We run a fleet of routing machines and repair them ourselves. Each year 100 of them are to get a fourth axis that turns and indexes the workpiece. For this we need a strain wave gearbox joint: a closed rotary axis with a belt pulley at its input, a shaft at its output and a foot of its own. Motor and belt are already on the machine, and the motor holds the load.

The foot stands on a ledge of the bed, which we drill to suit; behind the ledge the bed falls away. A worn gear unit must come off while the foot stays aligned on the bed, and wearing parts must be catalogue items. We grease from the side away from the belt, with the axis in place. The air carries chips and dust.

| Need | Target or limit |
|---|---|
| Output torque | 67 N m rated, 157 N m peak |
| Ratio, input speed | exactly 100:1, 3,000 rpm |
| Torque at the pulley | 1 N m for the rated output |
| Load on the shaft | 2,230 N across its middle, 3,700 N along it |
| Belt | T5, 25 mm wide, 50-tooth pulley, pull up to 400 N |
| Axis above ledge | 92 mm |
| Ledge depth | 15 mm |
| Room | 260 mm long in use, 360 mm during repairs; 170 mm high; 145 mm from the axis on the belt's side, 70 mm on the other |
| Mass | 9 kg |
| Running time before overhaul | 7,000 h |
| Greasing | every 2,500 h at most |
| Output interface | Ø25 h6, 40 mm usable, 8 x 7 key, M10 in the end; four M4 on Ø45 for an index disc |
| Belt guard | eight M5 on Ø103 at the input end |
| Cost to make | about €2,400 |

# The design

## What the loads ask for

The thrust acts 92 mm above the ledge, so it tilts the foot with 3,700 N × 0.092 m = 340 N m. The cross load acts 44 mm ahead of the foot's middle and adds 2,230 × 0.044 = 98 N m. The foot must hold 438 N m on a ledge 15 mm deep, and this shapes the bracket.

The same cross load sits 73 mm ahead of the output bearing, which sees 163 N m of tilt. At the other end the belt pulls 400 N on an overhung pulley at 3,000 rpm.

## Main choices

| Choice | Taken | Rejected, and why |
|---|---|---|
| Gear size | size 25, pitch diameter 63.5 mm | 50.8 mm: torque goes with the cube of the diameter, 67 × (50.8/63.5)³ = 34 N m |
| Output member | cup turns, ring fixed: 200/2 = 100 | ring turns, cup fixed: 202/2 = 101, not the ratio asked for |
| Output bearing | one crossed roller bearing, 13 mm wide | two 16 mm ball bearings, 30 mm between centres, take 46 mm, and the joint grows from 235 to 268 mm |
| Input bearings | 32 mm between centres | side by side, 12 mm: the rear one carries 1,520 N and lasts about 1,400 h |
| Foot | 15 mm plate standing on its edge | an angle with a flat foot has no room on the ledge |
| Plate | aluminium, 0.83 kg | steel, 2.32 kg: the extra 1.5 kg would bring the joint above 9 kg |

## A foot 15 mm deep

Ten M8 screws of grade 12.9 enter the plate's base edge. At 43 N m each pulls 26.9 kN, together 269 kN. A strip 15 mm deep stays shut up to 269 kN × 15/6 mm = 672 N m, against the 438 needed. If scatter in tightening costs a quarter of the pull, 504 N m are left. Output torque, belt pull and a sideways cross load tilt the foot along its length, by 157 + (400 + 2,230) × 0.092 = 399 N m, and there it holds 269 kN × 190/6 mm = 8,500 N m. A 12 mm plate with 10.9 screws at 36 N m would stay shut only to 225 kN × 12/6 mm = 450 N m, a margin of 3% that scatter in tightening alone would use up. The 3 mm more come off the adapter's boss, so the shaft grows no longer. The screws and two Ø6 dowels stand 15 mm apart along a base of 190 mm, most of it on the belt's side.

The plate is 7075-T6. With the holes deducted, the section at the foot sees 438,000 / 6,840 = 64 MPa.

## Taking the gear off without moving the foot

A steel adapter stays screwed to the bracket with eight M6 from the front. The housing's square flange is held to it by four M8 from behind, on Ø132. Everything behind that flange is Ø116 or less, so a straight driver reaches the heads. With guard, belt, tool and index disc off, the unit slides 88 mm back until its shaft is clear of the Ø85 bores. The M8 threads that this uses are in steel, not in the aluminium plate.

## Output: shaft, bearing and cup

The crossed roller bearing is 50 x 80 x 13. Its equivalent static load is 2,230 + 2 × 163/0.064 + 0.44 × 3,700 = 9.0 kN. Against a catalogue rating of about 20.9 kN the safety is 2.3. With a dynamic rating of about 16.7 kN it lasts (16.7/9.0)^(10/3) = 7.9 million turns, or 4,400 h at 30 rpm if both loads act without a break. 7,000 h are 12.6 million turns and ask for 9.0 × 12.6^0.3 = 19.2 kN, so a larger bearing must go in. The next sizes, 90 and 100 mm across, leave no room for the retainer's screws inside the Ø98 register, so housing, carrier, shaft and retainer must all grow, and the way to the M8 heads, the room and the mass must be checked again. A lock nut clamps the inner ring and a screwed retainer the outer ring.

Eight M6 on Ø30 hold the cup to the shaft. At 15 N m each pulls 12.5 kN, so they grip 8 × 12.5 kN × 0.015 m × 0.15 = 225 N m, above the peak of 157. The four M5 on Ø107 that hold the ring carrier grip 4 × 9 kN × 0.0535 m × 0.15 = 290 N m.

## Input: an overhung belt

The belt's middle lies 33.5 mm behind the rear 6203 bearing, which carries 400 × (32 + 33.5)/32 = 820 N. With a rating of 9.5 kN it lasts (9.5/0.82)³ = 1,550 million turns, or about 8,600 h. A 200 N wave spring holds both bearings against a circlip; the cam's thrust is estimated at 125 N at most.

The rated output needs 67/100 = 0.67 N m plus losses, so 1 N m is enough if the efficiency is above 67%. I expect about 75%. The peak then asks the motor for 157/100/0.75 = 2.1 N m.

## Centring without adjustment

The gear's teeth need ring and cup on one axis. In the housing, the bearing seat and the Ø98 register are turned in one chucking. In the carrier, so are the spigot and the ring gear's seat. The fits then centre the gear and nobody has to dial it in. A skirt on the carrier enters the register before the teeth meet.

## Keeping grease in and dust out

Lip seals close both shafts, and O-rings close both spigots. The seals drawn are type A, without a dust lip; for this air type AS of the same sizes must go in, which isn't in the model yet. A sleeve on the retainer reaches to 0.5 mm from the ring gear and keeps grease at the cup. Two M8 taper plugs sit on the side away from the belt, 15° under the axis. One feeds a duct that ends opposite the cam's bearing; the other comes out as a vent.

## Pieces at 100 a year

The cost aim rules out cutting our own gear teeth, so the strain wave set is bought. It also decides the housing: a Ø150 iron bar 88 mm long weighs 11 kg, for a piece of about 1.8 kg. A sand casting saves most of those chips, and its pattern is affordable at this number.

| Piece | Material | Process |
|---|---|---|
| Bracket | aluminium 7075-T6 | routed from 15 mm plate, faces as rolled |
| Adapter | steel C45 | turned from hollow bar, milled square |
| Housing | ductile iron | sand-cast round a core, machined |
| Output and input shaft | 42CrMo4 | turned, seal tracks hardened, ground between centres |
| Lock nut, retainer, clamp ring | steel C45 | turned, drilled |
| Ring carrier, input housing | steel C45 | turned, drilled; the carrier's slot and the input housing's pocket milled |
| Spacers, washers | 11SMnPb30 | turned, parted off |

Bought: gear set, crossed roller bearing, two 6203, seals, O-rings, wave spring, circlip, keys, pins, plugs, screws, spring washers, and the pulley, bored and keyed. The joint has no cables or hoses.

## Assembly and repair

1. Bearing and lock nut go on the output shaft, and this goes into the housing from behind. Retainer, output seal, cup and clamp ring follow.
2. The ring gear is screwed into its carrier, passed over the cup and drawn home by four M5.
3. The input unit is built separately. Two guide pins lead it in while its shaft is turned, so that the cam enters the cup square.
4. Adapter and bracket are screwed together and bolted to the bed. The gear unit is slid into them from behind, and the pulley comes last.

To reach the cam or the input bearings, take off the pulley and six M4 screws. The input flange covers the carrier's screws from behind, so the input unit comes off before them.

## Check against the brief

| Target | Verdict |
|---|---|
| 67 / 157 N m | met by the gear's rating, which catalogues give at 2,000 rpm (for 3,000 see the 7,000 h); the weakest friction joint grips 225 N m |
| 100:1, 3,000 rpm | ratio met; warming to be tested, with about 70 W lost at full load |
| 1 N m at the pulley | to be tested |
| Shaft loads | output bearing met for both together, safety 2.3; foot met by calculation, it stays shut to 672 N m against 438; the pull-out of its threads is to be tested |
| Belt | met: T5, 50 teeth, 30 mm wide; it has no flanges, so the motor's pulley must guide the belt |
| Axis height, ledge | met: 92 mm; 15 mm deep, which fills the ledge |
| Room | met with the bearing as drawn: 235 long, 323 while the unit is drawn out, 152 high, 130 and 60 mm from the axis |
| Mass | met by estimate with the bearing as drawn, about 8 kg; to be weighed |
| 7,000 h | input ball bearings met, 8,600 h; output bearing missed if both shaft loads act all the time, 4,400 h; cam bearing missed at constant rated load: catalogues give 7,000 h at 2,000 rpm, so 7,000 × 2,000/3,000 = 4,700 h; seals to be tested |
| Greasing | access met; an interval of 3,000 h to be tested |
| Output interface, guard holes | met: 46.5 mm of Ø25; but an index disc wider than 90 mm needs a step or spacer, as the bracket's M6 heads stand 0.5 mm beyond its seat |
| Foot stays aligned, catalogue wearing parts | met: four M8 free the gear unit; gear set, bearings and seals are catalogue items, the pulley one that its supplier recesses and bores |
| Dust | to be tested, once the seals have dust lips |
| Cost | not costed, quotes needed before release; the bought gear set, cast housing and as-rolled plate serve it |

Weak spots, of which I accept only the last:
- The plate bends. As a cantilever it gives 3,700 × 92³/(3 × 71,000 × 53,440) = 0.25 mm at full thrust, and the cross load adds 98,000 × 92²/(2 × 71,000 × 53,440) = 0.11 mm. The buyer must say whether the work bears this; if not, the plate must be made stiffer.
- Only 3.5 mm of aluminium stands on each side of the foot's threads. Thread pull-out needs a test. The plate fills the ledge, whose depth must be measured on the bed.
- The gear can be driven backward, so the load is free when the motor is off. The brief leaves the holding to the motor: check before release that it also holds 157/100 = 1.57 N m at the pulley when its current fails, or give it a brake. The workpiece must come off before the belt.
- The joint tips over until it is bolted down. So the foot, with its adapter, goes on the bed alone, and the gear unit is then slid in from behind. The foot too must be held until its screws are in.

Open points:
- The pull-out test on the foot, the ledge's depth, the buyer's word on the plate's bending, the check on the motor, the seals with dust lips and the quotes hold up the release.
- So does the larger output bearing, which the model that follows doesn't have, unless the buyer can say that the full shaft loads act for well under 4,400 of the 7,000 h.
- A gear set of this size with a longer-lived cam bearing must also be chosen, unless the buyer can state a lower average torque or speed.

design.py (build123d, millimetres) builds the pieces and their assembly, and ends with product, the parts list, where each made piece names the folder of its shop programs. Its other words: bodies: what moves as one, the first standing still; joins: how the copies of a body hold; joints: a tree, each at 0 in the pose drawn; flexible: thin and springy; couples: gears, screws, belts and cables; order: each copy with the way it comes from, and how far; show: about six seconds of the product at work; stands: false if it is held, hung or bolted down; mounted: what a wall, door or bench holds; carries: the load of its use; yearly: how many are made in a year; spec: the ratings, loads, sizes and flows of such a product; tools: tool points with their payload; unit: two parts of one bought reducer or screw; tolerances: datums, sizes and fits that matter, by piece. Part 1 of 2:

FILE: design.py
"""Strain wave gearbox joint, size 25, 100:1, with a belt pulley at its input, on an aluminium bracket.

Round pieces are built about their own z, which points toward the output.
"""
import math

from build123d import *


# ---- Edges and fits
BREAK = 0.3
EDGE = 0.5
LEAD_IN = 1
ROOT_R = 0.5
SPIGOT_PLAY = 0.03
SHAFT_PLAY = 0.02
RAMP_L, RAMP_ANGLE = 2, 20  # the lead-in for O-rings and seal lips
KEY_GRIP = 0.02  # P9 keyways in the shafts
CLAMP_GAP = 0.5
DRILL_POINT, TWIST_POINT, CENTRE_ANGLE = 140, 118, 60

# ---- Fasteners: ISO metric coarse threads, ISO 273 clearance holes, ISO 4762 heads (diameter, socket)
PITCH = {4: 0.7, 5: 0.8, 6: 1, 8: 1.25, 10: 1.5}
TAP_DRILL = {4: 3.3, 5: 4.2, 6: 5, 8: 6.8, 10: 8.5}
CLEARANCE = {4: 4.5, 5: 5.5, 6: 6.6, 8: 9}
HEAD = {4: (7, 3), 5: (8.5, 4), 6: (10, 5), 8: (13, 6)}
# Torques in N m. Grade 12.9: cup 15, ring gear 4.5, carrier 9, retainer 4, input housing 3, cam 2.5, pulley 5. Grade 8.8: corners 23, bracket 9.
DRILL_PAST = 2.5  # pitches of drilled hole under a blind thread
DOWEL_D, DOWEL_L, DOWEL_GRIP, DOWEL_ROOM, REAM_STOCK, REAM_SHORT = 4, 8, 0.01, 0.5, 0.2, 0.7  # ISO 2338 m6
DOWEL_DRILL = DOWEL_D - REAM_STOCK
SPRING_WASHER_BORE, SPRING_WASHER_D, SPRING_WASHER_T = 5.1, 8.8, 1.6  # DIN 7980
CORD, GLAND_DEPTH, GLAND_W, GLAND_Z = 1.5, 1.15, 2.2, 2.5  # O-rings, squeezed 14 to 27% in grooves with an h9 root

# ---- Grease: 30 g of NLGI 2 strain wave gear grease on the teeth, in the cam's bearing and in the cup, and 5 g in the output bearing.
# It is topped up with 5 g every 3000 h through the plug in the waist, with the plug in the barrel out as a vent.
PLUG_M, PLUG_PITCH, PLUG_L, PLUG_SUNK, PLUG_ANGLE = 8, 1, 8, 0.3, -15  # DIN 906, on the side away from the belt, just under the axis
VENT_Z, INLET_Z, INLET_THREAD, DUCT_D = -35, -7.5, 9.5, 3  # the duct ends opposite the balls of the cam's bearing

# ---- Bracket
AXIS_HEIGHT = 92
PLATE_T = 15
PLATE_MARGIN = 60
PLATE_TAIL = 130
PLATE_KNEE = 80
PLATE_CORNER_R = 1
BRACKET_M, BRACKET_SCREWS, BRACKET_PCD, BRACKET_SCREW_L = 6, 8, 100, 25
# The base edge takes two dowels and ten 12.9 screws at 43 N m. These press with 269 kN and keep the joint shut up to a tilt of 672 N m;
# the rated thrust gives 340, and 438 together with the rated radial load.
FOOT_M, FOOT_PLACES, FOOT_PITCH, FOOT_THREAD = 8, 12, 15, 18
FOOT_DOWEL_PLACES, FOOT_DOWEL_D, FOOT_DOWEL_DEPTH = (0, 7), 6, 12  # counted from the tail; H7 for ISO 2338 pins

# ---- Adapter and square flange
SQUARE, CORNER_D, FLANGE_T = 116, 150, 10
BOSS_D, BOSS_H = 118, 3
BOSS_CLEAR = 19  # the adapter's front chamfer runs out this far from the middle of a side, clear of the boss
CORNER_M, CORNER_SCREWS, CORNER_PCD, CORNER_ANGLE, CORNER_SCREW_L = 8, 4, 132, 45, 20
ADAPTER_T = FLANGE_T + BOSS_H

# ---- Housing
PILOT_D, PILOT_L, PILOT_PLAY = 85, 30, 0.09  # H8/e7 in adapter and bracket
BARREL_D, BARREL_R = 112, 1
COLLAR_D, COLLAR_L = 116, 15
HOUSING_L = 58
REGISTER_D, REGISTER_L, CHAMBER_D = 98, 18, 102  # H6/js6, a tap fit; the chamber beyond the register takes spent grease
SEAL_D, SEAL_W, SEAL_SUNK = 72, 8, 0.5  # DIN 3760 lip seal 55 x 72 x 8
SEAL_LAND_D, SEAL_LAND_W = 68, 3.5

# ---- Crossed roller bearing 50 x 80 x 13, its retainer and its lock nut
CROSS_BORE, CROSS_D, CROSS_W = 50, 80, 13
CROSS_PITCH_D, CROSS_GAP, CROSS_ROLLER_D, CROSS_ROLLER_L, CROSS_ROLLERS = 64, 1, 6, 5.6, 28
CROSS_SUNK, CROSS_SEAT_L = 2, 15
CROSS_PLAY = 0.015  # the preloaded bearing takes a g5 seat
CROSS_SHOULDER_IN, CROSS_SHOULDER_OUT = 58, 72
RETAINER_D, RETAINER_T = 97, 8
RETAINER_NOSE = CROSS_SEAT_L - CROSS_W + CLAMP_GAP
SLEEVE_BORE, SLEEVE_D, SLEEVE_GAP = 66, 70, 0.5  # the retainer's sleeve reaches to the ring gear and keeps the grease at the cup
SLEEVE_TIP_D, SLEEVE_TAPER, SLEEVE_INSET = 67, 3, 2.5  # its tip passes inside the heads of the ring gear's screws
RETAINER_M, RETAINER_SCREWS, RETAINER_PCD, RETAINER_ANGLE, RETAINER_THREAD = 5, 8, 88, 22.5, 9.5
NUT_M, NUT_PITCH, NUT_D, NUT_T = 48, 1.5, 62, 7  # run up to 150 N m, with thread lock
NUT_PINS, NUT_PIN_D, NUT_PIN_PCD, NUT_PIN_DEPTH = 4, 4, 55, 4  # for a pin spanner
INNER_SCREW_L = 16

# ---- Output shaft
SHAFT_D, SHAFT_L, SHAFT_CHAMFER, SHAFT_ROOT_R = 25, 46.5, 1.2, 0.8
SHAFT_COLLAR_D, SHAFT_COLLAR_L = 35, 4
NECK_D, NECK_L = 33, 4
HUB_D, HUB_PROUD, HUB_CHAMFER = 55, 5.5, 0.8
HUB_M, HUB_HOLES, HUB_PCD, HUB_ANGLE, HUB_THREAD, HUB_SINK_D = 4, 4, 45, -10, 8, 4.8
END_M, END_THREAD, CENTRE_D = 10, 22, 14.5  # DIN 332-D centre, 60 degrees
SHOULDER_L, UNDERCUT_D, UNDERCUT_L = 4, 44, 16  # the hub is turned down between the bearing's shoulder and the seal's track
RELIEF_D, RELIEF_W, SEAT_SHORT = 45.6, 2.5, 1.5  # the seat ends inside the bearing, so that the nut clamps the ring
CUP_SEAT = 20  # from the bearing's shoulder to the cup
CUP_SPIGOT_L, WELL_D, WELL_DEPTH, WELL_CENTRE_D = 5, 14, 65, 17  # the well's mouth is the second centre
OUT_KEY_W, OUT_KEY_H, OUT_KEY_L, OUT_KEY_DEPTH, OUT_KEY_ANGLE = 8, 7, 36, 4, 270  # DIN 6885 A, on the underside

# ---- Strain wave set, size 25
CUP_TEETH, RING_TEETH = 200, 202
RATIO = CUP_TEETH / (RING_TEETH - CUP_TEETH)
CUP_BORE, CUP_WALL, CUP_L, CUP_DIAPHRAGM, CUP_KNEE_R = 62, 0.4, 31.5, 0.5, 1.5
CUP_ROOT_D, CUP_TIP_D, CUP_BAND = 63.1, 64, 12
CUP_BOSS_D, CUP_BOSS_T, CUP_PILOT_D = 40, 3, 20
CUP_M, CUP_SCREWS, CUP_PCD, CUP_STEP, CUP_THREAD = 6, 8, 30, 42, 12
CUP_DOWEL_PCD, CUP_DOWEL_PROUD, CUP_DOWEL_PLAY = 32, 2.8, 0.06  # a dowel in each gap between the arcs
CLAMP_T, CLAMP_R = 3, 1
RING_D, RING_W, RING_NOSE_D, RING_NOSE = 85, 10, 67, 3
RING_TIP_D, RING_ROOT_D = 64, 64.9
CUP_TOOTH, RING_GAP = (0.68, 0.28), (0.57, 0.17)  # widths at the inner and the outer end of the flanks
RING_PLAY = 0.01  # h6
RING_M, RING_SCREWS, RING_PCD = 4, 12, 75
WAVE_STROKE = 0.32  # one module: the cam bends the cup this far out at its long axis, and as far in at its short one
WAVE_BORE, WAVE_W, WAVE_RACE, WAVE_BALL_D, WAVE_BALLS, WAVE_Z = 46, 9, 1.4, 5.6, 23, 2.5
WAVE_HUB_D, WAVE_HUB_L, WAVE_FLOAT = 22, 20, 0.4
SLIDER_D, SLIDER_T, SLIDER_DOG_W, SLIDER_DOG_H = 36, 3, 6, 2
WAVE_FLANGE_T, WAVE_CLIP_D, WAVE_CLIP_T, SLIDER_PLAY = 4, 27, 1.2, 0.2

# ---- Ring carrier
CARRIER_T = 7
CARRIER_SPIGOT_L, RING_SEAT_Z, CARRIER_BORE = 9, 4, 66
SKIRT_L, SKIRT_BORE, SKIRT_PLAY = 17, 94, 0.08  # the skirt is in the register before the teeth meet, 12.5 from home
GUIDE_L, GUIDE_DEPTH, GUIDE_HOLE_D = 20, 6, 4.2  # two pins lead the input unit in before the cam meets the cup, 9.5 from home
GUIDE_ANGLES = (105, 225)  # unevenly spaced, so that it fits one way only
WEB_THREAD = 7.2  # the holes in its web are blind, so that none passes the O-rings by
CARRIER_M, CARRIER_SCREWS, CARRIER_PCD, CARRIER_ANGLE = 5, 4, 107, 45
CARRIER_THREAD, CARRIER_DOWEL_ANGLE, DOWEL_SLOT_L = 9.5, 270, 5

# ---- Input housing
WAIST_D, WAIST_L, WAIST_R = 95, 31, 3
REAR_FLANGE_D, REAR_FLANGE_T = 113, 8
REAR_M, REAR_HOLES, REAR_PCD = 5, 8, 103
POCKET_D, POCKET_HUB_D, POCKET_FLOOR = 90, 47, 6
RIB_H = 8  # between two screws the pocket's floor is raised over the grease inlet
INPUT_SPIGOT_L = 10  # its end stands 1.5 from the cup, and keeps the grease at the cam
NOSE_D, NOSE_L = 45, 11.5  # it carries the wave spring and the seal up to the pulley
INPUT_M, INPUT_SCREWS, INPUT_ANGLE, INPUT_SCREW_L = 4, 6, 15, 12  # on the ring gear's circle
INPUT_HOUSING_L = WAIST_L + REAR_FLANGE_T

# ---- Input shaft and what it carries
# At the highest belt pull the rear bearing carries 820 N, and lasts over 8000 h at 3000 rpm.
BALL_BORE, BALL_D, BALL_W, BALL_RING_D, BALL_EDGE = 17, 40, 12, 24.4, 0.6  # 6203, shielded, clearance C3
BALL_GRIP = 0.005  # k5
BALL_Z = 4.5  # the front bearing's face, ahead of the input housing's seat
SPACER_D, SPACER_L, SPACER_PLAY = 22, 20, 0.2
CAM_SPACER_L = 5
JOURNAL_RELIEF_D, JOURNAL_LAND = 16.6, 2  # between the two seats
TRACK_D, TRACK_L, TRACK_RAMP = 22, 12.5, 1.5  # the collar: the seal's track, and the shoulder of bearings and pulley
INPUT_END_D = 14
INPUT_END_M, INPUT_END_THREAD, INPUT_CENTRE_D = 5, 13.5, 8.1  # DIN 332-D
INPUT_SEAL_D, INPUT_SEAL_W, INPUT_LAND_D = 35, 7, 31  # DIN 3760 lip seal 22 x 35 x 7
PRELOAD_BORE, PRELOAD_D, PRELOAD_T, PRELOAD_WAVES = 32.5, 39.5, 0.7, 3  # the wave spring holds the bearings against the circlip; the cam's thrust is 125 N at most
PRELOAD_FREE, PRELOAD_FITTED, PRELOAD_N, PRELOAD_BITE = 4, 2.5, 200, 0.2
BORE_CLIP_GROOVE_D, BORE_CLIP_T, BORE_CLIP_B = 42.5, 1.75, 3.9  # DIN 472
CLIP_PLAY = 0.1
KEY_W, KEY_L, KEY_DEPTH, HUB_KEY_DEPTH = 5, 14, 3, 2.3  # DIN 6885 A
WASHER_D, WASHER_T = 18, 4
PULLEY_WASHER_D, PULLEY_WASHER_T = 22, 5  # it clamps the pulley on the collar with 5 kN, which holds three times the belt's moment
BEARING_STACK = 2 * BALL_W + SPACER_L

# ---- Pulley: T5 to ISO 17396
PULLEY_TEETH, PULLEY_D = 50, 78.7
GROOVE_W, GROOVE_DEPTH, GROOVE_ANGLE, GROOVE_TIP_R, GROOVE_ROOT_R = 3.3, 1.95, 50, 0.6, 0.4
PULLEY_W, PULLEY_RECESS_D, PULLEY_RECESS = 30, 66, 10
PULLEY_BORE_L = PULLEY_W - PULLEY_RECESS

# ---- Stations along the axis, from the bracket's front face
X_FLANGE = -PLATE_T - ADAPTER_T
X_CROSS = X_FLANGE - CROSS_SUNK
X_RETAINER = X_CROSS - CROSS_W
X_CUP = X_CROSS - CUP_SEAT
X_CLAMP = X_CUP - CUP_BOSS_T
X_SEAM = X_FLANGE - HOUSING_L
X_RING = X_SEAM + RING_SEAT_Z
X_WAIST = X_SEAM - CARRIER_T
X_BALL = X_WAIST + BALL_Z
X_WAVE = X_BALL + CAM_SPACER_L
X_COLLAR = X_BALL - BEARING_STACK
X_PULLEY = X_COLLAR - TRACK_L

# ---- Stations on the two shafts, from their bearing shoulders
HUB_Z = HUB_PROUD - X_CROSS
COLLAR_Z = HUB_Z + NECK_L + SHAFT_COLLAR_L
TIP_Z = COLLAR_Z + SHAFT_L
OUT_KEY_Z = COLLAR_Z + SHAFT_L / 2
SEAT_END_Z = -CROSS_W + SEAT_SHORT
TAIL_Z = -CUP_SEAT - CUP_SPIGOT_L
JOURNAL_END_Z = BEARING_STACK - CLAMP_GAP
CAM_Z = BEARING_STACK + CAM_SPACER_L
INPUT_FRONT_Z = CAM_Z + WAVE_HUB_L - CLAMP_GAP
INPUT_REAR_Z = -TRACK_L - PULLEY_BORE_L + CLAMP_GAP
KEY_STATIONS = (CAM_Z + WAVE_HUB_L / 2, -TRACK_L - PULLEY_BORE_L / 2)


def C(size):
    """A chamfered corner of a turned outline."""
    return "chamfer", size


def R(size):
    """A rounded corner of a turned outline."""
    return "radius", size


def section(corners):
    """Half of a turned piece's section, from its corners: (diameter, z), with C() or R() where the corner is broken."""
    with BuildSketch(Plane.XZ) as half:
        Polygon(*[(d / 2, z) for d, z, *_ in corners], align=None)
        for d, z, (kind, size) in [c for c in corners if len(c) > 2]:
            corner = half.vertices().sort_by_distance((d / 2, z, 0))[0]
            chamfer(corner, size) if kind == "chamfer" else fillet(corner, size)
    return half.sketch


def ring(bore, d, z0, z1, edge=None):
    """The corners of a plain ring."""
    return [(*corner, C(edge)) if edge else corner for corner in ((bore, z0), (d, z0), (d, z1), (bore, z1))]


def gland(d, z=GLAND_Z):
    """An O-ring's groove in a spigot."""
    return ring(d - 2 * GLAND_DEPTH, d + 1, z, z + GLAND_W)


def ramp(d, z, way, length=RAMP_L, side=-1):
    """The corners of a lead-in, from the face at z along way: in a bore (-1) or on a shaft (1)."""
    return [(d - 2 * side * length * math.tan(math.radians(RAMP_ANGLE)), z), (d, z + way * length)]


def centre_hole(mouth):
    """The room of a 60 degree centre, from z = 0 down."""
    return Solid.revolve(section([(0, 0), (mouth, 0), (0, -mouth / 2 / math.tan(math.radians(CENTRE_ANGLE / 2)))]).face(), 360, Axis.Z)


def point_length(d, point=DRILL_POINT):
    return d / 2 / math.tan(math.radians(point / 2))


def drilled_depth(m, thread):
    return thread + DRILL_PAST * PITCH[m]


def drilled(d, depth, mouth=(), point=DRILL_POINT):
    """The room of a blind hole from z = 0 down, with the drill's point; mouth: the corners of its wider part."""
    corners = [(0, 0), *(mouth or [(d, 0)]), (d, -depth), (0, -depth - point_length(d, point))]
    return Solid.revolve(section(corners).face(), 360, Axis.Z)


def tapped(m, thread):
    return drilled(TAP_DRILL[m], drilled_depth(m, thread), [(m, 0), (m, -thread), (TAP_DRILL[m], -thread)])


def reamed(depth, d=DOWEL_D):
    return drilled(d - REAM_STOCK, depth + REAM_SHORT, [(d, 0), (d, -depth), (d - REAM_STOCK, -depth)])


def circle_of(pcd, count, start=0):
    """The places of a hole circle."""
    return [polar(pcd / 2, start + 360 * k / count) for k in range(count)]


def polar(r, angle):
    return r * math.cos(math.radians(angle)), r * math.sin(math.radians(angle))


def facing(z, way=1):
    """The plane across the axis at z, looking toward the output (1) or the input (-1)."""
    return Plane((0, 0, z), x_dir=(1, 0, 0), z_dir=(0, 0, way))


def holes_at(z, places, way=1):
    return Locations(*[Pos(x, y, z) * facing(0, way).location for x, y in places])


def on_side(d, z, angle=0):
    """The plane that touches a cylinder at that angle, its x along the axis."""
    return Plane((*polar(d / 2, angle), z), x_dir=(0, 0, 1), z_dir=(*polar(1, angle), 0))


# ================================================================ Made pieces

BRACKET_OUTLINE = [(PLATE_MARGIN, -AXIS_HEIGHT), (PLATE_MARGIN, PLATE_MARGIN), (-PLATE_MARGIN, PLATE_MARGIN),
                   (-PLATE_TAIL, PLATE_KNEE - AXIS_HEIGHT), (-PLATE_TAIL, -AXIS_HEIGHT)]
BRACKET_HOLES = circle_of(BRACKET_PCD, BRACKET_SCREWS)
FOOT_STATIONS = [(PLATE_MARGIN - PLATE_TAIL) / 2 + FOOT_PITCH * (k - (FOOT_PLACES - 1) / 2) for k in range(FOOT_PLACES)]
FOOT_DOWELS = [FOOT_STATIONS[k] for k in FOOT_DOWEL_PLACES]
FOOT_SCREWS = [x for x in FOOT_STATIONS if x not in FOOT_DOWELS]


def under_base(stations):
    return Locations(*[Plane((x, -AXIS_HEIGHT, -PLATE_T / 2), z_dir=(0, -1, 0)) for x in stations])


def make_bracket():
    with BuildPart() as bracket:
        with BuildSketch() as plate:
            Polygon(*BRACKET_OUTLINE, align=None)
            fillet(plate.vertices(), PLATE_CORNER_R)
            Circle(PILOT_D / 2, mode=Mode.SUBTRACT)
        extrude(amount=-PLATE_T)
        chamfer([e for e in bracket.edges().filter_by(GeomType.CIRCLE) if e.radius > PLATE_CORNER_R + 1], EDGE)
        with Locations(*BRACKET_HOLES):
            Hole(CLEARANCE[BRACKET_M] / 2)
        with under_base(FOOT_SCREWS):
            add(tapped(FOOT_M, FOOT_THREAD), mode=Mode.SUBTRACT)
        with under_base(FOOT_DOWELS):
            add(reamed(FOOT_DOWEL_DEPTH, FOOT_DOWEL_D), mode=Mode.SUBTRACT)
    return bracket.part


CORNER_HOLES = circle_of(CORNER_PCD, CORNER_SCREWS, CORNER_ANGLE)
ADAPTER_FRONT = [(BOSS_D, ADAPTER_T, C(BREAK)), (BOSS_D, FLANGE_T, R(ROOT_R)), (CORNER_D, FLANGE_T, C(EDGE))]
ADAPTER_REAR = [(CORNER_D, 0, C(EDGE))]
ADAPTER_BORE = [(PILOT_D, 0, C(LEAD_IN)), (PILOT_D, ADAPTER_T, C(EDGE))]


def flat_cut(z0, z1, break_low, break_high):
    """What the mill takes off one side of a square flange, seen along that side."""
    side, far = SQUARE / 2, CORNER_D / 2 + 1
    low = [(side - EDGE, z0), (side, z0 + EDGE)] if break_low else [(side, z0)]
    high = [(side, z1 - EDGE), (side - EDGE, z1)] if break_high else [(side, z1)]
    with BuildSketch(Plane.XZ) as cut:
        Polygon(*low, *high, (far, z1), (far, z0), align=None)
    return cut.sketch


def make_adapter():
    with BuildPart() as adapter:
        revolve(section(ADAPTER_FRONT + ADAPTER_REAR + ADAPTER_BORE), Axis.Z)
        flat = extrude(flat_cut(0, ADAPTER_T, True, False), SQUARE / 2, both=True, mode=Mode.PRIVATE)
        front_edge = extrude(flat_cut(FLANGE_T / 2, FLANGE_T, False, True).moved(Pos(0, BOSS_CLEAR)), SQUARE / 2 - BOSS_CLEAR, dir=(0, 1, 0), mode=Mode.PRIVATE)
        with PolarLocations(0, 4):
            add([flat, front_edge, front_edge.mirror(Plane.XZ)], mode=Mode.SUBTRACT)
        with holes_at(ADAPTER_T, BRACKET_HOLES):
            Hole(BRACKET_M / 2)
        with holes_at(FLANGE_T, CORNER_HOLES):
            Hole(CORNER_M / 2)
    return adapter.part


CONE_L = (COLLAR_D - BARREL_D) / 2
SEAL_SEAT_Z = PILOT_L - SEAL_SUNK - SEAL_W
CROSS_MOUTH_Z = -CROSS_SUNK - CROSS_SEAT_L
HOUSING_NOSE = [(PILOT_D - PILOT_PLAY, PILOT_L, C(LEAD_IN)), (PILOT_D - PILOT_PLAY, 0, R(ROOT_R)), (CORNER_D, 0, C(EDGE))]
HOUSING_BARREL = [(COLLAR_D, -HOUSING_L, C(BREAK)), (COLLAR_D, COLLAR_L - HOUSING_L), (BARREL_D, COLLAR_L + CONE_L - HOUSING_L),
                  (BARREL_D, -FLANGE_T, R(BARREL_R)), (CORNER_D, -FLANGE_T, C(EDGE))]
CHAMBER = (REGISTER_L - HOUSING_L, CROSS_MOUTH_Z - 2 * ROOT_R)
HOUSING_BORE = [*ramp(REGISTER_D, -HOUSING_L, 1), (REGISTER_D, CROSS_MOUTH_Z, R(ROOT_R)), (CROSS_D, CROSS_MOUTH_Z, C(EDGE)),
                (CROSS_D, -CROSS_SUNK, R(ROOT_R)), (CROSS_SHOULDER_OUT, -CROSS_SUNK, C(BREAK)),
                (CROSS_SHOULDER_OUT, SEAL_SEAT_Z - SEAL_LAND_W, R(ROOT_R)), (SEAL_LAND_D, SEAL_SEAT_Z - SEAL_LAND_W, C(BREAK))]
HOUSING_SEAL_BORE = [(SEAL_D, PILOT_L, C(EDGE)), (SEAL_D, SEAL_SEAT_Z, R(ROOT_R)), (SEAL_LAND_D, SEAL_SEAT_Z, C(BREAK))]
RETAINER_HOLES = circle_of(RETAINER_PCD, RETAINER_SCREWS, RETAINER_ANGLE)
CARRIER_HOLES = circle_of(CARRIER_PCD, CARRIER_SCREWS, CARRIER_ANGLE)
CARRIER_DOWEL = polar(CARRIER_PCD / 2, CARRIER_DOWEL_ANGLE)
CARRIER_DOWEL_DEPTH = DOWEL_L / 2 + DOWEL_ROOM


def make_housing():
    with BuildPart() as housing:
        revolve(section(HOUSING_NOSE + HOUSING_BARREL[::-1] + HOUSING_BORE + HOUSING_SEAL_BORE[::-1]), Axis.Z)
        revolve(section(ring(REGISTER_D - 1, CHAMBER_D, *CHAMBER)), Axis.Z, mode=Mode.SUBTRACT)
        flat = extrude(flat_cut(-FLANGE_T, 0, True, True), SQUARE / 2, both=True, mode=Mode.PRIVATE)
        with PolarLocations(0, 4):
            add(flat, mode=Mode.SUBTRACT)
        with Locations(*CORNER_HOLES):
            Hole(CLEARANCE[CORNER_M] / 2, FLANGE_T)
        with holes_at(CROSS_MOUTH_Z, RETAINER_HOLES, -1):
            add(tapped(RETAINER_M, RETAINER_THREAD), mode=Mode.SUBTRACT)
        with holes_at(-HOUSING_L, CARRIER_HOLES, -1):
            add(tapped(CARRIER_M, CARRIER_THREAD), mode=Mode.SUBTRACT)
        with holes_at(-HOUSING_L, [CARRIER_DOWEL], -1):
            add(reamed(CARRIER_DOWEL_DEPTH), mode=Mode.SUBTRACT)
        with Locations(on_side(BARREL_D, VENT_Z, PLUG_ANGLE)):
            Hole(PLUG_M / 2, (BARREL_D - REGISTER_D) / 2 + 1)
    return housing.part


NUT_CHAMFER = 1
CROSS_SEAT_D = CROSS_BORE - CROSS_PLAY
OUTPUT_FRONT = [(SHAFT_D, TIP_Z, C(SHAFT_CHAMFER)), (SHAFT_D, COLLAR_Z, R(SHAFT_ROOT_R)), (SHAFT_COLLAR_D, COLLAR_Z, C(BREAK)),
                (SHAFT_COLLAR_D, HUB_Z), (HUB_D, HUB_Z, C(HUB_CHAMFER)), (HUB_D, SHOULDER_L), (CROSS_SHOULDER_IN, SHOULDER_L, C(BREAK))]
OUTPUT_REAR = [(CUP_PILOT_D - SHAFT_PLAY, TAIL_Z, C(EDGE)), (CUP_PILOT_D - SHAFT_PLAY, -CUP_SEAT, R(ROOT_R)), (NUT_M, -CUP_SEAT, C(NUT_CHAMFER)),
               (NUT_M, SEAT_END_Z), (CROSS_SEAT_D, SEAT_END_Z, C(EDGE)), (CROSS_SEAT_D, 0, R(ROOT_R)), (CROSS_SHOULDER_IN, 0, C(BREAK))]
HUB_HOLE_PLACES = circle_of(HUB_PCD, HUB_HOLES, HUB_ANGLE)
CUP_HOLES = [polar(CUP_PCD / 2, middle + CUP_STEP * (k + 0.5 - CUP_SCREWS / 4)) for middle in (0, 180) for k in range(CUP_SCREWS // 2)]
CUP_DOWELS = circle_of(CUP_DOWEL_PCD, 2, 90)
CUP_DOWEL_DEPTH = DOWEL_L - CUP_DOWEL_PROUD + DOWEL_ROOM


def make_output_shaft():
    with BuildPart() as shaft:
        revolve(section([(0, TIP_Z)] + OUTPUT_FRONT + OUTPUT_REAR[::-1] + [(0, TAIL_Z)]), Axis.Z)
        revolve(section(ring(NECK_D, SHAFT_COLLAR_D + 1, HUB_Z, HUB_Z + NECK_L)), Axis.Z, mode=Mode.SUBTRACT)
        revolve(section(ring(RELIEF_D, NUT_M + 1, SEAT_END_Z - RELIEF_W, SEAT_END_Z)), Axis.Z, mode=Mode.SUBTRACT)
        revolve(section(ring(UNDERCUT_D, HUB_D + 1, SHOULDER_L, SHOULDER_L + UNDERCUT_L)), Axis.Z, mode=Mode.SUBTRACT)
        with Locations(facing(TIP_Z)):
            add([centre_hole(CENTRE_D), tapped(END_M, END_THREAD)], mode=Mode.SUBTRACT)
        with Locations(facing(TAIL_Z, -1)):
            add([centre_hole(WELL_CENTRE_D), drilled(WELL_D, WELL_DEPTH)], mode=Mode.SUBTRACT)
        with holes_at(HUB_Z, HUB_HOLE_PLACES):
            add(tapped(HUB_M, HUB_THREAD), mode=Mode.SUBTRACT)
            CounterSinkHole(HUB_M / 2, HUB_SINK_D / 2, HUB_THREAD / 2, 90)
        with holes_at(-CUP_SEAT, CUP_HOLES, -1):
            add(tapped(CUP_M, CUP_THREAD), mode=Mode.SUBTRACT)
        with holes_at(-CUP_SEAT, CUP_DOWELS, -1):
            add(reamed(CUP_DOWEL_DEPTH), mode=Mode.SUBTRACT)
        with BuildSketch(on_side(SHAFT_D, OUT_KEY_Z, OUT_KEY_ANGLE)):
            SlotOverall(OUT_KEY_L, OUT_KEY_W - KEY_GRIP)
        extrude(amount=-OUT_KEY_DEPTH, mode=Mode.SUBTRACT)
    return shaft.part


NUT_OUTSIDE = [(NUT_D, 0, C(EDGE)), (NUT_D, -NUT_T, C(EDGE))]
NUT_HOLES = circle_of(NUT_PIN_PCD, NUT_PINS)


def make_lock_nut():
    with BuildPart() as nut:
        revolve(section(NUT_OUTSIDE + [(NUT_M, -NUT_T), (NUT_M, 0)]), Axis.Z)
        with holes_at(-NUT_T, NUT_HOLES, -1):
            add(drilled(NUT_PIN_D, NUT_PIN_DEPTH), mode=Mode.SUBTRACT)
    return nut.part


RETAINER_L = RETAINER_NOSE + RETAINER_T
RETAINER_FRONT = [(CROSS_D - 2 * SPIGOT_PLAY, 0, C(BREAK)), (CROSS_D - 2 * SPIGOT_PLAY, -RETAINER_NOSE, R(ROOT_R)), (RETAINER_D, -RETAINER_NOSE, C(EDGE))]
SLEEVE_END_Z = X_RING + RING_W + RING_NOSE + SLEEVE_GAP - X_RETAINER
RETAINER_REAR = [(SLEEVE_TIP_D, SLEEVE_END_Z), (SLEEVE_D, SLEEVE_END_Z + SLEEVE_TAPER), (SLEEVE_D, -RETAINER_L, R(ROOT_R)), (RETAINER_D, -RETAINER_L, C(EDGE))]
RETAINER_BORE = [(CROSS_SHOULDER_OUT, 0, C(BREAK)), (CROSS_SHOULDER_OUT, SLEEVE_INSET - RETAINER_L, R(ROOT_R)),
                 (SLEEVE_BORE, SLEEVE_INSET - RETAINER_L, C(BREAK)), (SLEEVE_BORE, SLEEVE_END_Z)]


def make_bearing_retainer():
    with BuildPart() as retainer:
        revolve(section(RETAINER_FRONT + RETAINER_REAR[::-1] + RETAINER_BORE[::-1]), Axis.Z)
        with Locations(*RETAINER_HOLES):
            Hole(CLEARANCE[RETAINER_M] / 2)
    return retainer.part


# The round edge lies against the cup's diaphragm.
CLAMP_OUTSIDE = [(CUP_BOSS_D, 0, R(CLAMP_R)), (CUP_BOSS_D, -CLAMP_T, R(CLAMP_R))]
CLAMP_BORE_D = CUP_PILOT_D + 0.2
CLAMP_BORE = [(CLAMP_BORE_D, -CLAMP_T, C(BREAK)), (CLAMP_BORE_D, 0, C(BREAK))]


def make_clamp_ring():
    with BuildPart() as clamp:
        revolve(section(CLAMP_OUTSIDE + CLAMP_BORE), Axis.Z)
        with Locations(*CUP_HOLES):
            Hole(CLEARANCE[CUP_M] / 2)
    return clamp.part


SKIRT_D = REGISTER_D - SKIRT_PLAY
CARRIER_FRONT = [(SKIRT_D, SKIRT_L, C(EDGE)), (SKIRT_D, CARRIER_SPIGOT_L), (REGISTER_D, CARRIER_SPIGOT_L - LEAD_IN), (REGISTER_D, 0, R(ROOT_R)), (COLLAR_D, 0, C(BREAK))]
CARRIER_REAR = [(COLLAR_D, -CARRIER_T, C(BREAK))]
CARRIER_MOUTH = ramp(CARRIER_BORE, -CARRIER_T, 1)
CARRIER_RECESS = [(SKIRT_BORE, SKIRT_L, C(BREAK)), (SKIRT_BORE, CARRIER_SPIGOT_L, R(ROOT_R)), (RING_D, CARRIER_SPIGOT_L, C(EDGE)),
                  (RING_D, RING_SEAT_Z, R(ROOT_R)), (CARRIER_BORE, RING_SEAT_Z, C(BREAK))]
RING_HOLES = circle_of(RING_PCD, RING_SCREWS)
INPUT_HOLES = circle_of(RING_PCD, INPUT_SCREWS, INPUT_ANGLE)
GUIDE_PLACES = [polar(RING_PCD / 2, angle) for angle in GUIDE_ANGLES]
DOWEL_SLOT_W = DOWEL_D + 2 * SPIGOT_PLAY


def make_ring_carrier():
    with BuildPart() as carrier:
        revolve(section(CARRIER_FRONT + CARRIER_REAR + CARRIER_MOUTH + CARRIER_RECESS[::-1]), Axis.Z)
        revolve(section(gland(REGISTER_D)), Axis.Z, mode=Mode.SUBTRACT)
        with holes_at(RING_SEAT_Z, RING_HOLES):
            add(tapped(RING_M, WEB_THREAD), mode=Mode.SUBTRACT)
        with holes_at(-CARRIER_T, INPUT_HOLES, -1):
            add(tapped(INPUT_M, WEB_THREAD), mode=Mode.SUBTRACT)
        with holes_at(-CARRIER_T, GUIDE_PLACES, -1):
            add(reamed(GUIDE_DEPTH + DOWEL_ROOM), mode=Mode.SUBTRACT)
        with Locations(*CARRIER_HOLES):
            Hole(CLEARANCE[CARRIER_M] / 2)
        with BuildSketch():  # a radial slot: the spigot centres, the dowel only clocks
            with PolarLocations(CARRIER_PCD / 2, 1, CARRIER_DOWEL_ANGLE):
                SlotOverall(DOWEL_SLOT_L, DOWEL_SLOT_W)
        extrude(amount=-CARRIER_DOWEL_DEPTH, mode=Mode.SUBTRACT)
    return carrier.part


NOSE_Z = -INPUT_HOUSING_L - NOSE_L
SPRING_SEAT_Z = BALL_Z - BEARING_STACK - PRELOAD_FITTED
INPUT_SEAL_Z = NOSE_Z + INPUT_SEAL_W
CLIP_GROOVE = (BALL_Z - CLIP_PLAY, BALL_Z + BORE_CLIP_T)
INPUT_SPIGOT_D = CARRIER_BORE - SPIGOT_PLAY
INPUT_HOUSING_FRONT = [(INPUT_SPIGOT_D, INPUT_SPIGOT_L, C(LEAD_IN)), (INPUT_SPIGOT_D, 0, R(ROOT_R)), (WAIST_D, 0, C(BREAK)),
                       (WAIST_D, -WAIST_L, R(WAIST_R)), (REAR_FLANGE_D, -WAIST_L, C(EDGE))]
INPUT_HOUSING_REAR = [(NOSE_D, NOSE_Z, C(EDGE)), (NOSE_D, -INPUT_HOUSING_L, R(ROOT_R)), (REAR_FLANGE_D, -INPUT_HOUSING_L, C(EDGE))]
INPUT_SEAL_BORE = [(INPUT_SEAL_D, NOSE_Z, C(EDGE)), (INPUT_SEAL_D, INPUT_SEAL_Z, R(ROOT_R)), (INPUT_LAND_D, INPUT_SEAL_Z)]
INPUT_BEARING_BORE = [(BALL_D, INPUT_SPIGOT_L, C(EDGE)), (BALL_D, SPRING_SEAT_Z, R(BREAK)), (INPUT_LAND_D, SPRING_SEAT_Z, C(BREAK))]
REAR_HOLE_PLACES = circle_of(REAR_PCD, REAR_HOLES)
POCKET_W, POCKET_MID_R = (POCKET_D - POCKET_HUB_D) / 2, (POCKET_D + POCKET_HUB_D) / 4
RIB_ANGLE = 360 / INPUT_SCREWS
DUCT_R = (CUP_BORE + WAVE_BORE) / 4
DUCT_DEPTH, DUCT_RISE = (WAIST_D + DUCT_D) / 2 - DUCT_R, INPUT_SPIGOT_L - INLET_Z + DUCT_D / 2
INLET_CORE_D, INLET_DEPTH = PLUG_M - PLUG_PITCH, INLET_THREAD + DRILL_PAST * PLUG_PITCH


def make_input_housing():
    with BuildPart() as housing:
        revolve(section(INPUT_HOUSING_FRONT + INPUT_HOUSING_REAR[::-1] + INPUT_SEAL_BORE + INPUT_BEARING_BORE[::-1]), Axis.Z)
        revolve(section(gland(CARRIER_BORE)), Axis.Z, mode=Mode.SUBTRACT)
        revolve(section(ring(BALL_D - 1, BORE_CLIP_GROOVE_D, *CLIP_GROOVE)), Axis.Z, mode=Mode.SUBTRACT)
        rib = -POCKET_FLOOR - RIB_H
        revolve(section(ring(POCKET_HUB_D, POCKET_D, -INPUT_HOUSING_L, rib)), Axis.Z, mode=Mode.SUBTRACT)
        with BuildSketch(facing(rib)):
            Circle(POCKET_D / 2)
            Circle(POCKET_HUB_D / 2, mode=Mode.SUBTRACT)
            Polygon((0, 0), *[polar(POCKET_D, PLUG_ANGLE + way * RIB_ANGLE / 2) for way in (-1, 1)], align=None, mode=Mode.SUBTRACT)
            with PolarLocations(POCKET_MID_R, 2, PLUG_ANGLE - RIB_ANGLE / 2, 2 * RIB_ANGLE):
                Circle(POCKET_W / 2)
        extrude(amount=RIB_H, mode=Mode.SUBTRACT)
        with Locations(*INPUT_HOLES):
            Hole(CLEARANCE[INPUT_M] / 2, POCKET_FLOOR)
        with Locations(*GUIDE_PLACES):
            CounterSinkHole(GUIDE_HOLE_D / 2, GUIDE_HOLE_D / 2 + EDGE, POCKET_FLOOR, 90)
        with Locations(*REAR_HOLE_PLACES):
            Hole(REAR_M / 2)
        with Locations(on_side(WAIST_D, INLET_Z, PLUG_ANGLE)):
            add(drilled(INLET_CORE_D, INLET_DEPTH, [(PLUG_M, 0), (PLUG_M, -INLET_THREAD), (INLET_CORE_D, -INLET_THREAD)]), mode=Mode.SUBTRACT)
            add(drilled(DUCT_D, DUCT_DEPTH, point=TWIST_POINT), mode=Mode.SUBTRACT)
        with holes_at(INPUT_SPIGOT_L, [polar(DUCT_R, PLUG_ANGLE)]):
            add(drilled(DUCT_D, DUCT_RISE, point=TWIST_POINT), mode=Mode.SUBTRACT)
    return housing.part


# The bearings go on from the cam's end, so that nothing is pressed over the seal's track.
CAM_SEAT_D, JOURNAL_D = INPUT_END_D - SHAFT_PLAY, BALL_BORE + BALL_GRIP
INPUT_FRONT = [(CAM_SEAT_D, INPUT_FRONT_Z, C(EDGE)), (CAM_SEAT_D, JOURNAL_END_Z, R(ROOT_R)), (JOURNAL_D, JOURNAL_END_Z, C(EDGE)),
               (JOURNAL_D, 0, R(ROOT_R)), (TRACK_D, 0, C(BREAK))]
INPUT_REAR = [(INPUT_END_D, INPUT_REAR_Z, C(EDGE)), (INPUT_END_D, -TRACK_L, R(BREAK)), *ramp(TRACK_D, -TRACK_L, 1, TRACK_RAMP, 1)]
JOURNAL_RELIEF = (BALL_W + JOURNAL_LAND, BALL_W + SPACER_L - JOURNAL_LAND)


def make_input_shaft():
    with BuildPart() as shaft:
        revolve(section([(0, INPUT_FRONT_Z)] + INPUT_FRONT + INPUT_REAR[::-1] + [(0, INPUT_REAR_Z)]), Axis.Z)
        revolve(section(ring(JOURNAL_RELIEF_D, BALL_BORE + 1, *JOURNAL_RELIEF)), Axis.Z, mode=Mode.SUBTRACT)
        with Locations(facing(INPUT_FRONT_Z), facing(INPUT_REAR_Z, -1)):
            add(centre_hole(INPUT_CENTRE_D), mode=Mode.SUBTRACT)
            add(tapped(INPUT_END_M, INPUT_END_THREAD), mode=Mode.SUBTRACT)
        with BuildSketch(*[on_side(INPUT_END_D, z) for z in KEY_STATIONS]):
            SlotOverall(KEY_L, KEY_W - KEY_GRIP)
        extrude(amount=-KEY_DEPTH, mode=Mode.SUBTRACT)
    return shaft.part


SPACER_BORE, CAM_SPACER_BORE = BALL_BORE + SPACER_PLAY, INPUT_END_D + SPACER_PLAY / 2


def make_bearing_spacer():
    with BuildPart() as spacer:
        revolve(section(ring(SPACER_BORE, SPACER_D, -SPACER_L, 0, BREAK)), Axis.Z)
    return spacer.part


def make_cam_spacer():
    with BuildPart() as spacer:
        revolve(section(ring(CAM_SPACER_BORE, SPACER_D, -CAM_SPACER_L, 0, BREAK)), Axis.Z)
    return spacer.part


def washer_section(d, thickness):
    bore = CLEARANCE[INPUT_END_M]
    return section([(bore, 0), (d, 0, C(BREAK)), (d, thickness, C(BREAK)), (bore, thickness)])


def make_end_washer():
    with BuildPart() as washer:
        revolve(washer_section(WASHER_D, WASHER_T), Axis.Z)
    return washer.part


def make_pulley_washer():
    with BuildPart() as washer:
        revolve(washer_section(PULLEY_WASHER_D, PULLEY_WASHER_T), Axis.Z)
    return washer.part


# ================================================================ The pulley

def pulley_groove():
    """One T5 groove, along x, with its root and the tips beside it rounded."""
    rim, lean = PULLEY_D / 2, math.tan(math.radians(GROOVE_ANGLE / 2))
    edge = math.sqrt(rim ** 2 - (GROOVE_W / 2) ** 2)
    side = [(rim - GROOVE_DEPTH, GROOVE_W / 2 - GROOVE_DEPTH * lean), (edge, GROOVE_W / 2), (edge, GROOVE_W / 2 + GROOVE_TIP_R), (rim + 1, GROOVE_W / 2 + GROOVE_TIP_R)]
    with BuildSketch() as groove:
        Polygon(*[(x, -y) for x, y in side], *side[::-1], align=None)
        for corner, radius in zip(side, (GROOVE_ROOT_R, GROOVE_TIP_R)):
            fillet([groove.vertices().sort_by_distance((corner[0], way * corner[1], 0))[0] for way in (1, -1)], radius)
    return groove.sketch


def make_pulley():
    with BuildPart() as pulley:
        revolve(section([(INPUT_END_D, 0, C(EDGE)), (PULLEY_D, 0), (PULLEY_D, -PULLEY_W), (PULLEY_RECESS_D, -PULLEY_W, C(EDGE)),
                         (PULLEY_RECESS_D, -PULLEY_BORE_L, R(2)), (INPUT_END_D, -PULLEY_BORE_L, C(EDGE))]), Axis.Z)
        groove = extrude(pulley_groove(), -PULLEY_W, mode=Mode.PRIVATE)
        with PolarLocations(0, PULLEY_TEETH, 180 / PULLEY_TEETH):
            add(groove, mode=Mode.SUBTRACT)
        with BuildSketch():
            Rectangle(INPUT_END_D / 2 + HUB_KEY_DEPTH, KEY_W + SHAFT_PLAY, align=(Align.MIN, Align.CENTER))
        extrude(amount=-PULLEY_W, mode=Mode.SUBTRACT)
    return pulley.part


# ================================================================ The strain wave set

def wave(d):
    """The half axes of the ellipse into which the cam bends a circle of diameter d; it stands upright."""
    return d / 2 - WAVE_STROKE, d / 2 + WAVE_STROKE


def toothed(count, inner_d, outer_d, widths, stroke=0):
    """The outline of straight-flanked teeth or gaps, the first at the top, on a rim that is bent by stroke without stretching."""
    flank = [(inner_d / 2, -widths[0]), (outer_d / 2, -widths[1]), (outer_d / 2, widths[1]), (inner_d / 2, widths[0])]
    corners = [(r, 2 * math.pi * k / count + w / 2 / r) for k in range(count) for r, w in flank]
    return [polar(r + stroke * math.cos(2 * a), 90 + math.degrees(a - stroke / 2 / r * math.sin(2 * a))) for r, a in corners]


def make_circular_spline():
    front, outside = RING_W + RING_NOSE, RING_D - RING_PLAY
    with BuildPart() as spline:  # its teeth are chamfered where the cup comes in
        revolve(section([(RING_TIP_D - 1, 0), (outside, 0, C(EDGE)), (outside, RING_W, C(EDGE)), (RING_NOSE_D, RING_W),
                         (RING_NOSE_D, front, C(BREAK)), (RING_TIP_D - 1, front, C(LEAD_IN))]), Axis.Z)
        with BuildSketch():
            Polygon(*toothed(RING_TEETH, RING_TIP_D, RING_ROOT_D, RING_GAP), align=None)
        extrude(amount=front, mode=Mode.SUBTRACT)
        with Locations(*RING_HOLES):
            Hole(CLEARANCE[RING_M] / 2)
    return spline.part


def make_flexspline():
    # As the cam bends it: round at the diaphragm, and in mesh at the top and the bottom of its mouth.
    outside, floor, band = CUP_BORE + 2 * CUP_WALL, -CUP_BOSS_T, CUP_BAND - CUP_L
    knee = floor - 2 * CUP_KNEE_R
    with BuildPart() as cup:
        revolve(section([(CUP_PILOT_D, 0, C(EDGE)), (CUP_BOSS_D, 0), (CUP_BOSS_D, floor + CUP_DIAPHRAGM, R(1)), (outside, floor + CUP_DIAPHRAGM, R(CUP_KNEE_R + CUP_WALL)),
                         (outside, knee), (CUP_BORE, knee), (CUP_BORE, floor, R(CUP_KNEE_R)), (CUP_PILOT_D, floor)]), Axis.Z)
        walls = []
        for d in (outside, CUP_BORE):
            with BuildSketch(facing(knee)):
                Circle(d / 2)
            with BuildSketch(facing(band)):
                Ellipse(*wave(d))
            walls.append(loft(mode=Mode.PRIVATE))
        add(walls[0] - walls[1])
        with BuildSketch(facing(-CUP_L)):
            Polygon(*toothed(CUP_TEETH, CUP_ROOT_D, CUP_TIP_D, CUP_TOOTH, WAVE_STROKE), align=None)
            Ellipse(*wave(CUP_BORE), mode=Mode.SUBTRACT)
        extrude(amount=CUP_BAND)
        with Locations(*CUP_HOLES):
            Hole(CLEARANCE[CUP_M] / 2, CUP_BOSS_T)
        with Locations(*CUP_DOWELS):
            Hole((DOWEL_D + CUP_DOWEL_PLAY) / 2, CUP_BOSS_T)
    return cup.part


SLIDER_Z = WAVE_HUB_L - WAVE_FLANGE_T - SLIDER_T


def make_wave_generator():
    with BuildPart() as cam:
        with BuildSketch(facing(WAVE_Z)):
            Ellipse(*wave(WAVE_BORE))
        extrude(amount=WAVE_W)
        with BuildSketch(facing(WAVE_Z + WAVE_W)):
            Circle(SLIDER_D / 2)
        extrude(amount=SLIDER_Z - SLIDER_PLAY - WAVE_Z - WAVE_W)
        Hole((WAVE_HUB_D + WAVE_FLOAT) / 2)
        with Locations((0, 0, SLIDER_Z - SLIDER_PLAY)):
            Box(SLIDER_D, SLIDER_DOG_W, 2 * SLIDER_DOG_H, mode=Mode.SUBTRACT)
    return cam.part


def make_wave_bearing():
    outside = CUP_BORE - SHAFT_PLAY
    middle = (outside + WAVE_BORE) / 2
    across, upright = wave(middle)
    with BuildPart() as bearing:
        with BuildSketch(facing(WAVE_Z)):
            Ellipse(*wave(outside))
            Ellipse(*wave(outside - 2 * WAVE_RACE), mode=Mode.SUBTRACT)
            Ellipse(*wave(WAVE_BORE + 2 * WAVE_RACE))
            Ellipse(*wave(WAVE_BORE), mode=Mode.SUBTRACT)
        extrude(amount=WAVE_W)
        chamfer(bearing.edges().group_by(Axis.Z)[-1].sort_by(SortBy.LENGTH)[-1], EDGE)
        with Locations(*[(across * c, upright * s, WAVE_Z + WAVE_W / 2) for c, s in circle_of(2, WAVE_BALLS, 5)]):
            Sphere(WAVE_BALL_D / 2)
    return bearing.part


def make_cross_slider():
    with BuildPart() as slider:
        with Locations((0, 0, SLIDER_Z)):
            Box(SLIDER_D, SLIDER_DOG_W, 2 * SLIDER_DOG_H)
            Cylinder(SLIDER_D / 2, SLIDER_T, align=(Align.CENTER, Align.CENTER, Align.MIN))
        with Locations((0, 0, SLIDER_Z + SLIDER_T)):
            Box(SLIDER_DOG_W, SLIDER_D, 2 * SLIDER_DOG_H)
        revolve(section(ring(WAVE_HUB_D + WAVE_FLOAT, SLIDER_D, 0, WAVE_HUB_L)), Axis.Z, mode=Mode.INTERSECT)
    return slider.part

def make_wave_hub():
    flange = WAVE_HUB_L - WAVE_FLANGE_T
    with BuildPart() as hub:
        revolve(section(ring(WAVE_HUB_D, SLIDER_D, flange, WAVE_HUB_L)), Axis.Z)
        with Locations((0, 0, flange)):
            Box(SLIDER_DOG_W, SLIDER_D, 2 * SLIDER_DOG_H, mode=Mode.SUBTRACT)
        revolve(section([(INPUT_END_D, 0, C(EDGE)), (WAVE_HUB_D, 0), (WAVE_HUB_D, WAVE_HUB_L), (INPUT_END_D, WAVE_HUB_L, C(EDGE))]), Axis.Z)
        revolve(section(ring(WAVE_HUB_D, WAVE_CLIP_D, WAVE_Z - WAVE_CLIP_T, WAVE_Z)), Axis.Z)
        with BuildSketch():
            Rectangle(INPUT_END_D / 2 + HUB_KEY_DEPTH, KEY_W + SHAFT_PLAY, align=(Align.MIN, Align.CENTER))
        extrude(amount=WAVE_HUB_L, mode=Mode.SUBTRACT)
    return hub.part


# ================================================================ Bearings, seals and fasteners

def vee_race(side):
    """The corners of one crossed roller ring's raceway: the inner ring's (-1) or the outer ring's (1)."""
    half = (CROSS_ROLLER_D + 2 * SHAFT_PLAY) / math.sqrt(2)
    land, lip = CROSS_PITCH_D + side * CROSS_GAP, half - CROSS_GAP / 2
    return [(land, 0), (land, -CROSS_W / 2 + lip), (CROSS_PITCH_D + side * 2 * half, -CROSS_W / 2), (land, -CROSS_W / 2 - lip), (land, -CROSS_W)]


def make_cross_inner_ring():
    with BuildPart() as inner:
        revolve(section(vee_race(-1) + [(CROSS_BORE, -CROSS_W, C(EDGE)), (CROSS_BORE, 0, C(EDGE))]), Axis.Z)
    return inner.part


def make_cross_outer_ring():
    with BuildPart() as outer:
        revolve(section(vee_race(1) + [(CROSS_D, -CROSS_W, C(EDGE)), (CROSS_D, 0, C(EDGE))]), Axis.Z)
    return outer.part


def make_cross_rollers():
    with BuildPart() as rollers:
        revolve(section(ring(CROSS_PITCH_D - 2, CROSS_PITCH_D + 2, -CROSS_W / 2 - 1, -CROSS_W / 2 + 1)), Axis.Z)  # the spacers
        for lean, start in ((45, 0), (-45, 360 / CROSS_ROLLERS)):
            with Locations((0, 0, -CROSS_W / 2)), PolarLocations(CROSS_PITCH_D / 2, CROSS_ROLLERS // 2, start):
                Cylinder(CROSS_ROLLER_D / 2, CROSS_ROLLER_L, rotation=(0, lean, 0))
    return rollers.part


def make_ball_inner_ring():
    with BuildPart() as inner:
        revolve(section([(BALL_BORE, 0, R(BALL_EDGE)), (BALL_RING_D, 0), (BALL_RING_D, BALL_W), (BALL_BORE, BALL_W, R(BALL_EDGE))]), Axis.Z)
    return inner.part


def make_ball_outer_ring():
    # With its balls and shields as one solid
    bore, shield = BALL_RING_D + 0.1, BALL_D - 6
    with BuildPart() as outer:
        revolve(section([(bore, BREAK), (shield, BREAK), (shield, 0), (BALL_D, 0, R(BALL_EDGE)), (BALL_D, BALL_W, R(BALL_EDGE)),
                         (shield, BALL_W), (shield, BALL_W - BREAK), (bore, BALL_W - BREAK)]), Axis.Z)
    return outer.part


def make_wave_spring():
    """It stands on z = 0, and presses into the bearing above it."""
    rise, steps = PRELOAD_FITTED + PRELOAD_BITE - PRELOAD_T, 8
    with BuildPart() as spring:
        for k in range(steps + 1):
            z = rise * (1 - math.cos(2 * math.pi * k / steps)) / 2
            with BuildSketch(Plane.XZ.rotated((0, 0, 360 / PRELOAD_WAVES * k / steps))):
                Polygon(*[(d / 2, h) for d, h in ring(PRELOAD_BORE, PRELOAD_D, z, z + PRELOAD_T)], align=None)
        one_wave = loft(mode=Mode.PRIVATE)
        with PolarLocations(0, PRELOAD_WAVES):
            add(one_wave)
    return spring.part


def make_lip_seal(shaft, d, width):
    """Its closed face lies at z = 0, and its lip with the garter spring points to -z."""
    case, squeeze, heel = width / 6, 0.2, shaft + width / 2
    with BuildPart() as seal:
        revolve(section([(heel, 0), (d - 3 * case, 0), (d - 3 * case, -0.2), (d - 2 * case, -0.2), (d - 2 * case, 0), (d + squeeze, 0, C(BREAK)),
                         (d + squeeze, -width, C(EDGE)), (d - 2 * case, -width), (d - 2 * case, -case), (heel + 1.5 * case, -case),
                         (heel, -0.45 * width), (heel + case, -0.6 * width, R(case / 2)), (heel + case, -0.85 * width, R(case / 2)), (shaft + case, -0.85 * width),
                         (shaft - squeeze, -0.72 * width), (shaft - squeeze, -0.66 * width), (shaft + case, -0.45 * width), (heel - case, -case)]), Axis.Z)
        revolve(section(ring(heel + case, heel + 2 * case, -0.2, 0)), Axis.Z, mode=Mode.SUBTRACT)
    return seal.part


def make_o_ring(bore):
    with BuildPart() as o_ring:
        Torus((bore + CORD) / 2, CORD / 2)
    return o_ring.part


def make_circlip(groove_d, band, thickness):
    """An open ring with two eyes; band is positive on a shaft and negative in a bore."""
    eye_r, opening = groove_d / 2 + 0.85 * band, 3
    with BuildPart() as clip:
        with BuildSketch():
            Circle(max(groove_d / 2, groove_d / 2 + band))
            Circle(min(groove_d / 2, groove_d / 2 + band), mode=Mode.SUBTRACT)
            eyes = [polar(eye_r, way * math.degrees((opening / 2 + 0.6 * abs(band)) / eye_r)) for way in (1, -1)]
            with Locations(*eyes):
                Circle(0.75 * abs(band))
                Circle(0.3 * abs(band), mode=Mode.SUBTRACT)
            Rectangle(groove_d, opening, align=(Align.MIN, Align.CENTER), mode=Mode.SUBTRACT)
        extrude(amount=thickness)
    return clip.part


def make_key(width, height, length):
    with BuildPart() as key:
        with BuildSketch():
            SlotOverall(length, width)
        extrude(amount=height)
    return key.part


def make_dowel(length):
    with BuildPart() as dowel:
        revolve(section([(0, 0), (DOWEL_D + DOWEL_GRIP, 0, C(0.4)), (DOWEL_D + DOWEL_GRIP, length, C(0.4)), (0, length)]), Axis.Z)
    return dowel.part


def make_cap_screw(m, length):
    head, socket = HEAD[m]
    with BuildPart() as screw:
        revolve(section([(0, -length), (m, -length, C(min(0.12 * m, 0.6))), (m, 0), (head, 0), (head, m, C(m / 12)), (0, m)]), Axis.Z)
        with BuildSketch(facing(m)):
            RegularPolygon(socket / 2, 6, major_radius=False)
        extrude(amount=-0.55 * m, mode=Mode.SUBTRACT)
    return screw.part


def make_grease_plug():
    # Its thread tapers 1:16, and so seats and seals; drawn straight
    with BuildPart() as plug:
        revolve(section([(0, -PLUG_L), (PLUG_M, -PLUG_L, C(0.6)), (PLUG_M, 0), (0, 0)]), Axis.Z)
        with BuildSketch():
            RegularPolygon(PLUG_M / 4, 6, major_radius=False)
        extrude(amount=-0.4 * PLUG_L, mode=Mode.SUBTRACT)
    return plug.part


def make_spring_washer():
    with BuildPart() as washer:
        revolve(section(ring(SPRING_WASHER_BORE, SPRING_WASHER_D, 0, SPRING_WASHER_T)), Axis.Z)
        Box(SPRING_WASHER_D, 0.4, 2 * SPRING_WASHER_T, align=(Align.MIN, Align.CENTER, Align.CENTER), mode=Mode.SUBTRACT)
    return washer.part


# ================================================================ Assembly

def at(x, place=(0, 0), way=1):
    """A place at station x, beside the axis by place, with the piece's z toward the output (1) or the input (-1)."""
    return Plane((x, place[0], AXIS_HEIGHT + place[1]), x_dir=(0, 1, 0), z_dir=(way, 0, 0)).location


def key_at(x, d, depth, angle=0):
    return at(x) * on_side(d - 2 * depth, 0, angle).location


HOUSING_O_RING, INPUT_O_RING = 95, 63
BALL_STATIONS = (X_BALL - BALL_W, X_COLLAR)

if __name__ == "__main__":
    m4, m5, m6 = (make_cap_screw(m, INNER_SCREW_L) for m in (RING_M, RETAINER_M, CUP_M))
    input_screw = make_cap_screw(INPUT_M, INPUT_SCREW_L)
    bracket_screw, corner_screw = make_cap_screw(BRACKET_M, BRACKET_SCREW_L), make_cap_screw(CORNER_M, CORNER_SCREW_L)
    dowel, guide_pin, plug, key = make_dowel(DOWEL_L), make_dowel(GUIDE_L), make_grease_plug(), make_key(KEY_W, KEY_W, KEY_L)
    ball_inner, ball_outer, spring_washer = make_ball_inner_ring(), make_ball_outer_ring(), make_spring_washer()
    assembly = Compound(children=[
        at(0) * make_bracket(),  # Bracket-1
        *[at(0, p) * bracket_screw for p in BRACKET_HOLES],  # Bracket screw
        at(X_FLANGE) * make_adapter(),  # Adapter-1
        *[at(X_FLANGE - FLANGE_T, p, -1) * corner_screw for p in CORNER_HOLES],  # Corner screw
        at(X_FLANGE) * make_housing(),  # Housing-1
        at(X_FLANGE) * on_side(BARREL_D - 2 * PLUG_SUNK, VENT_Z, PLUG_ANGLE).location * plug,  # Grease plug-1
        at(X_FLANGE + PILOT_L - SEAL_SUNK) * make_lip_seal(HUB_D, SEAL_D, SEAL_W),  # Output seal-1
        at(X_CROSS) * make_output_shaft(),  # Output shaft-1
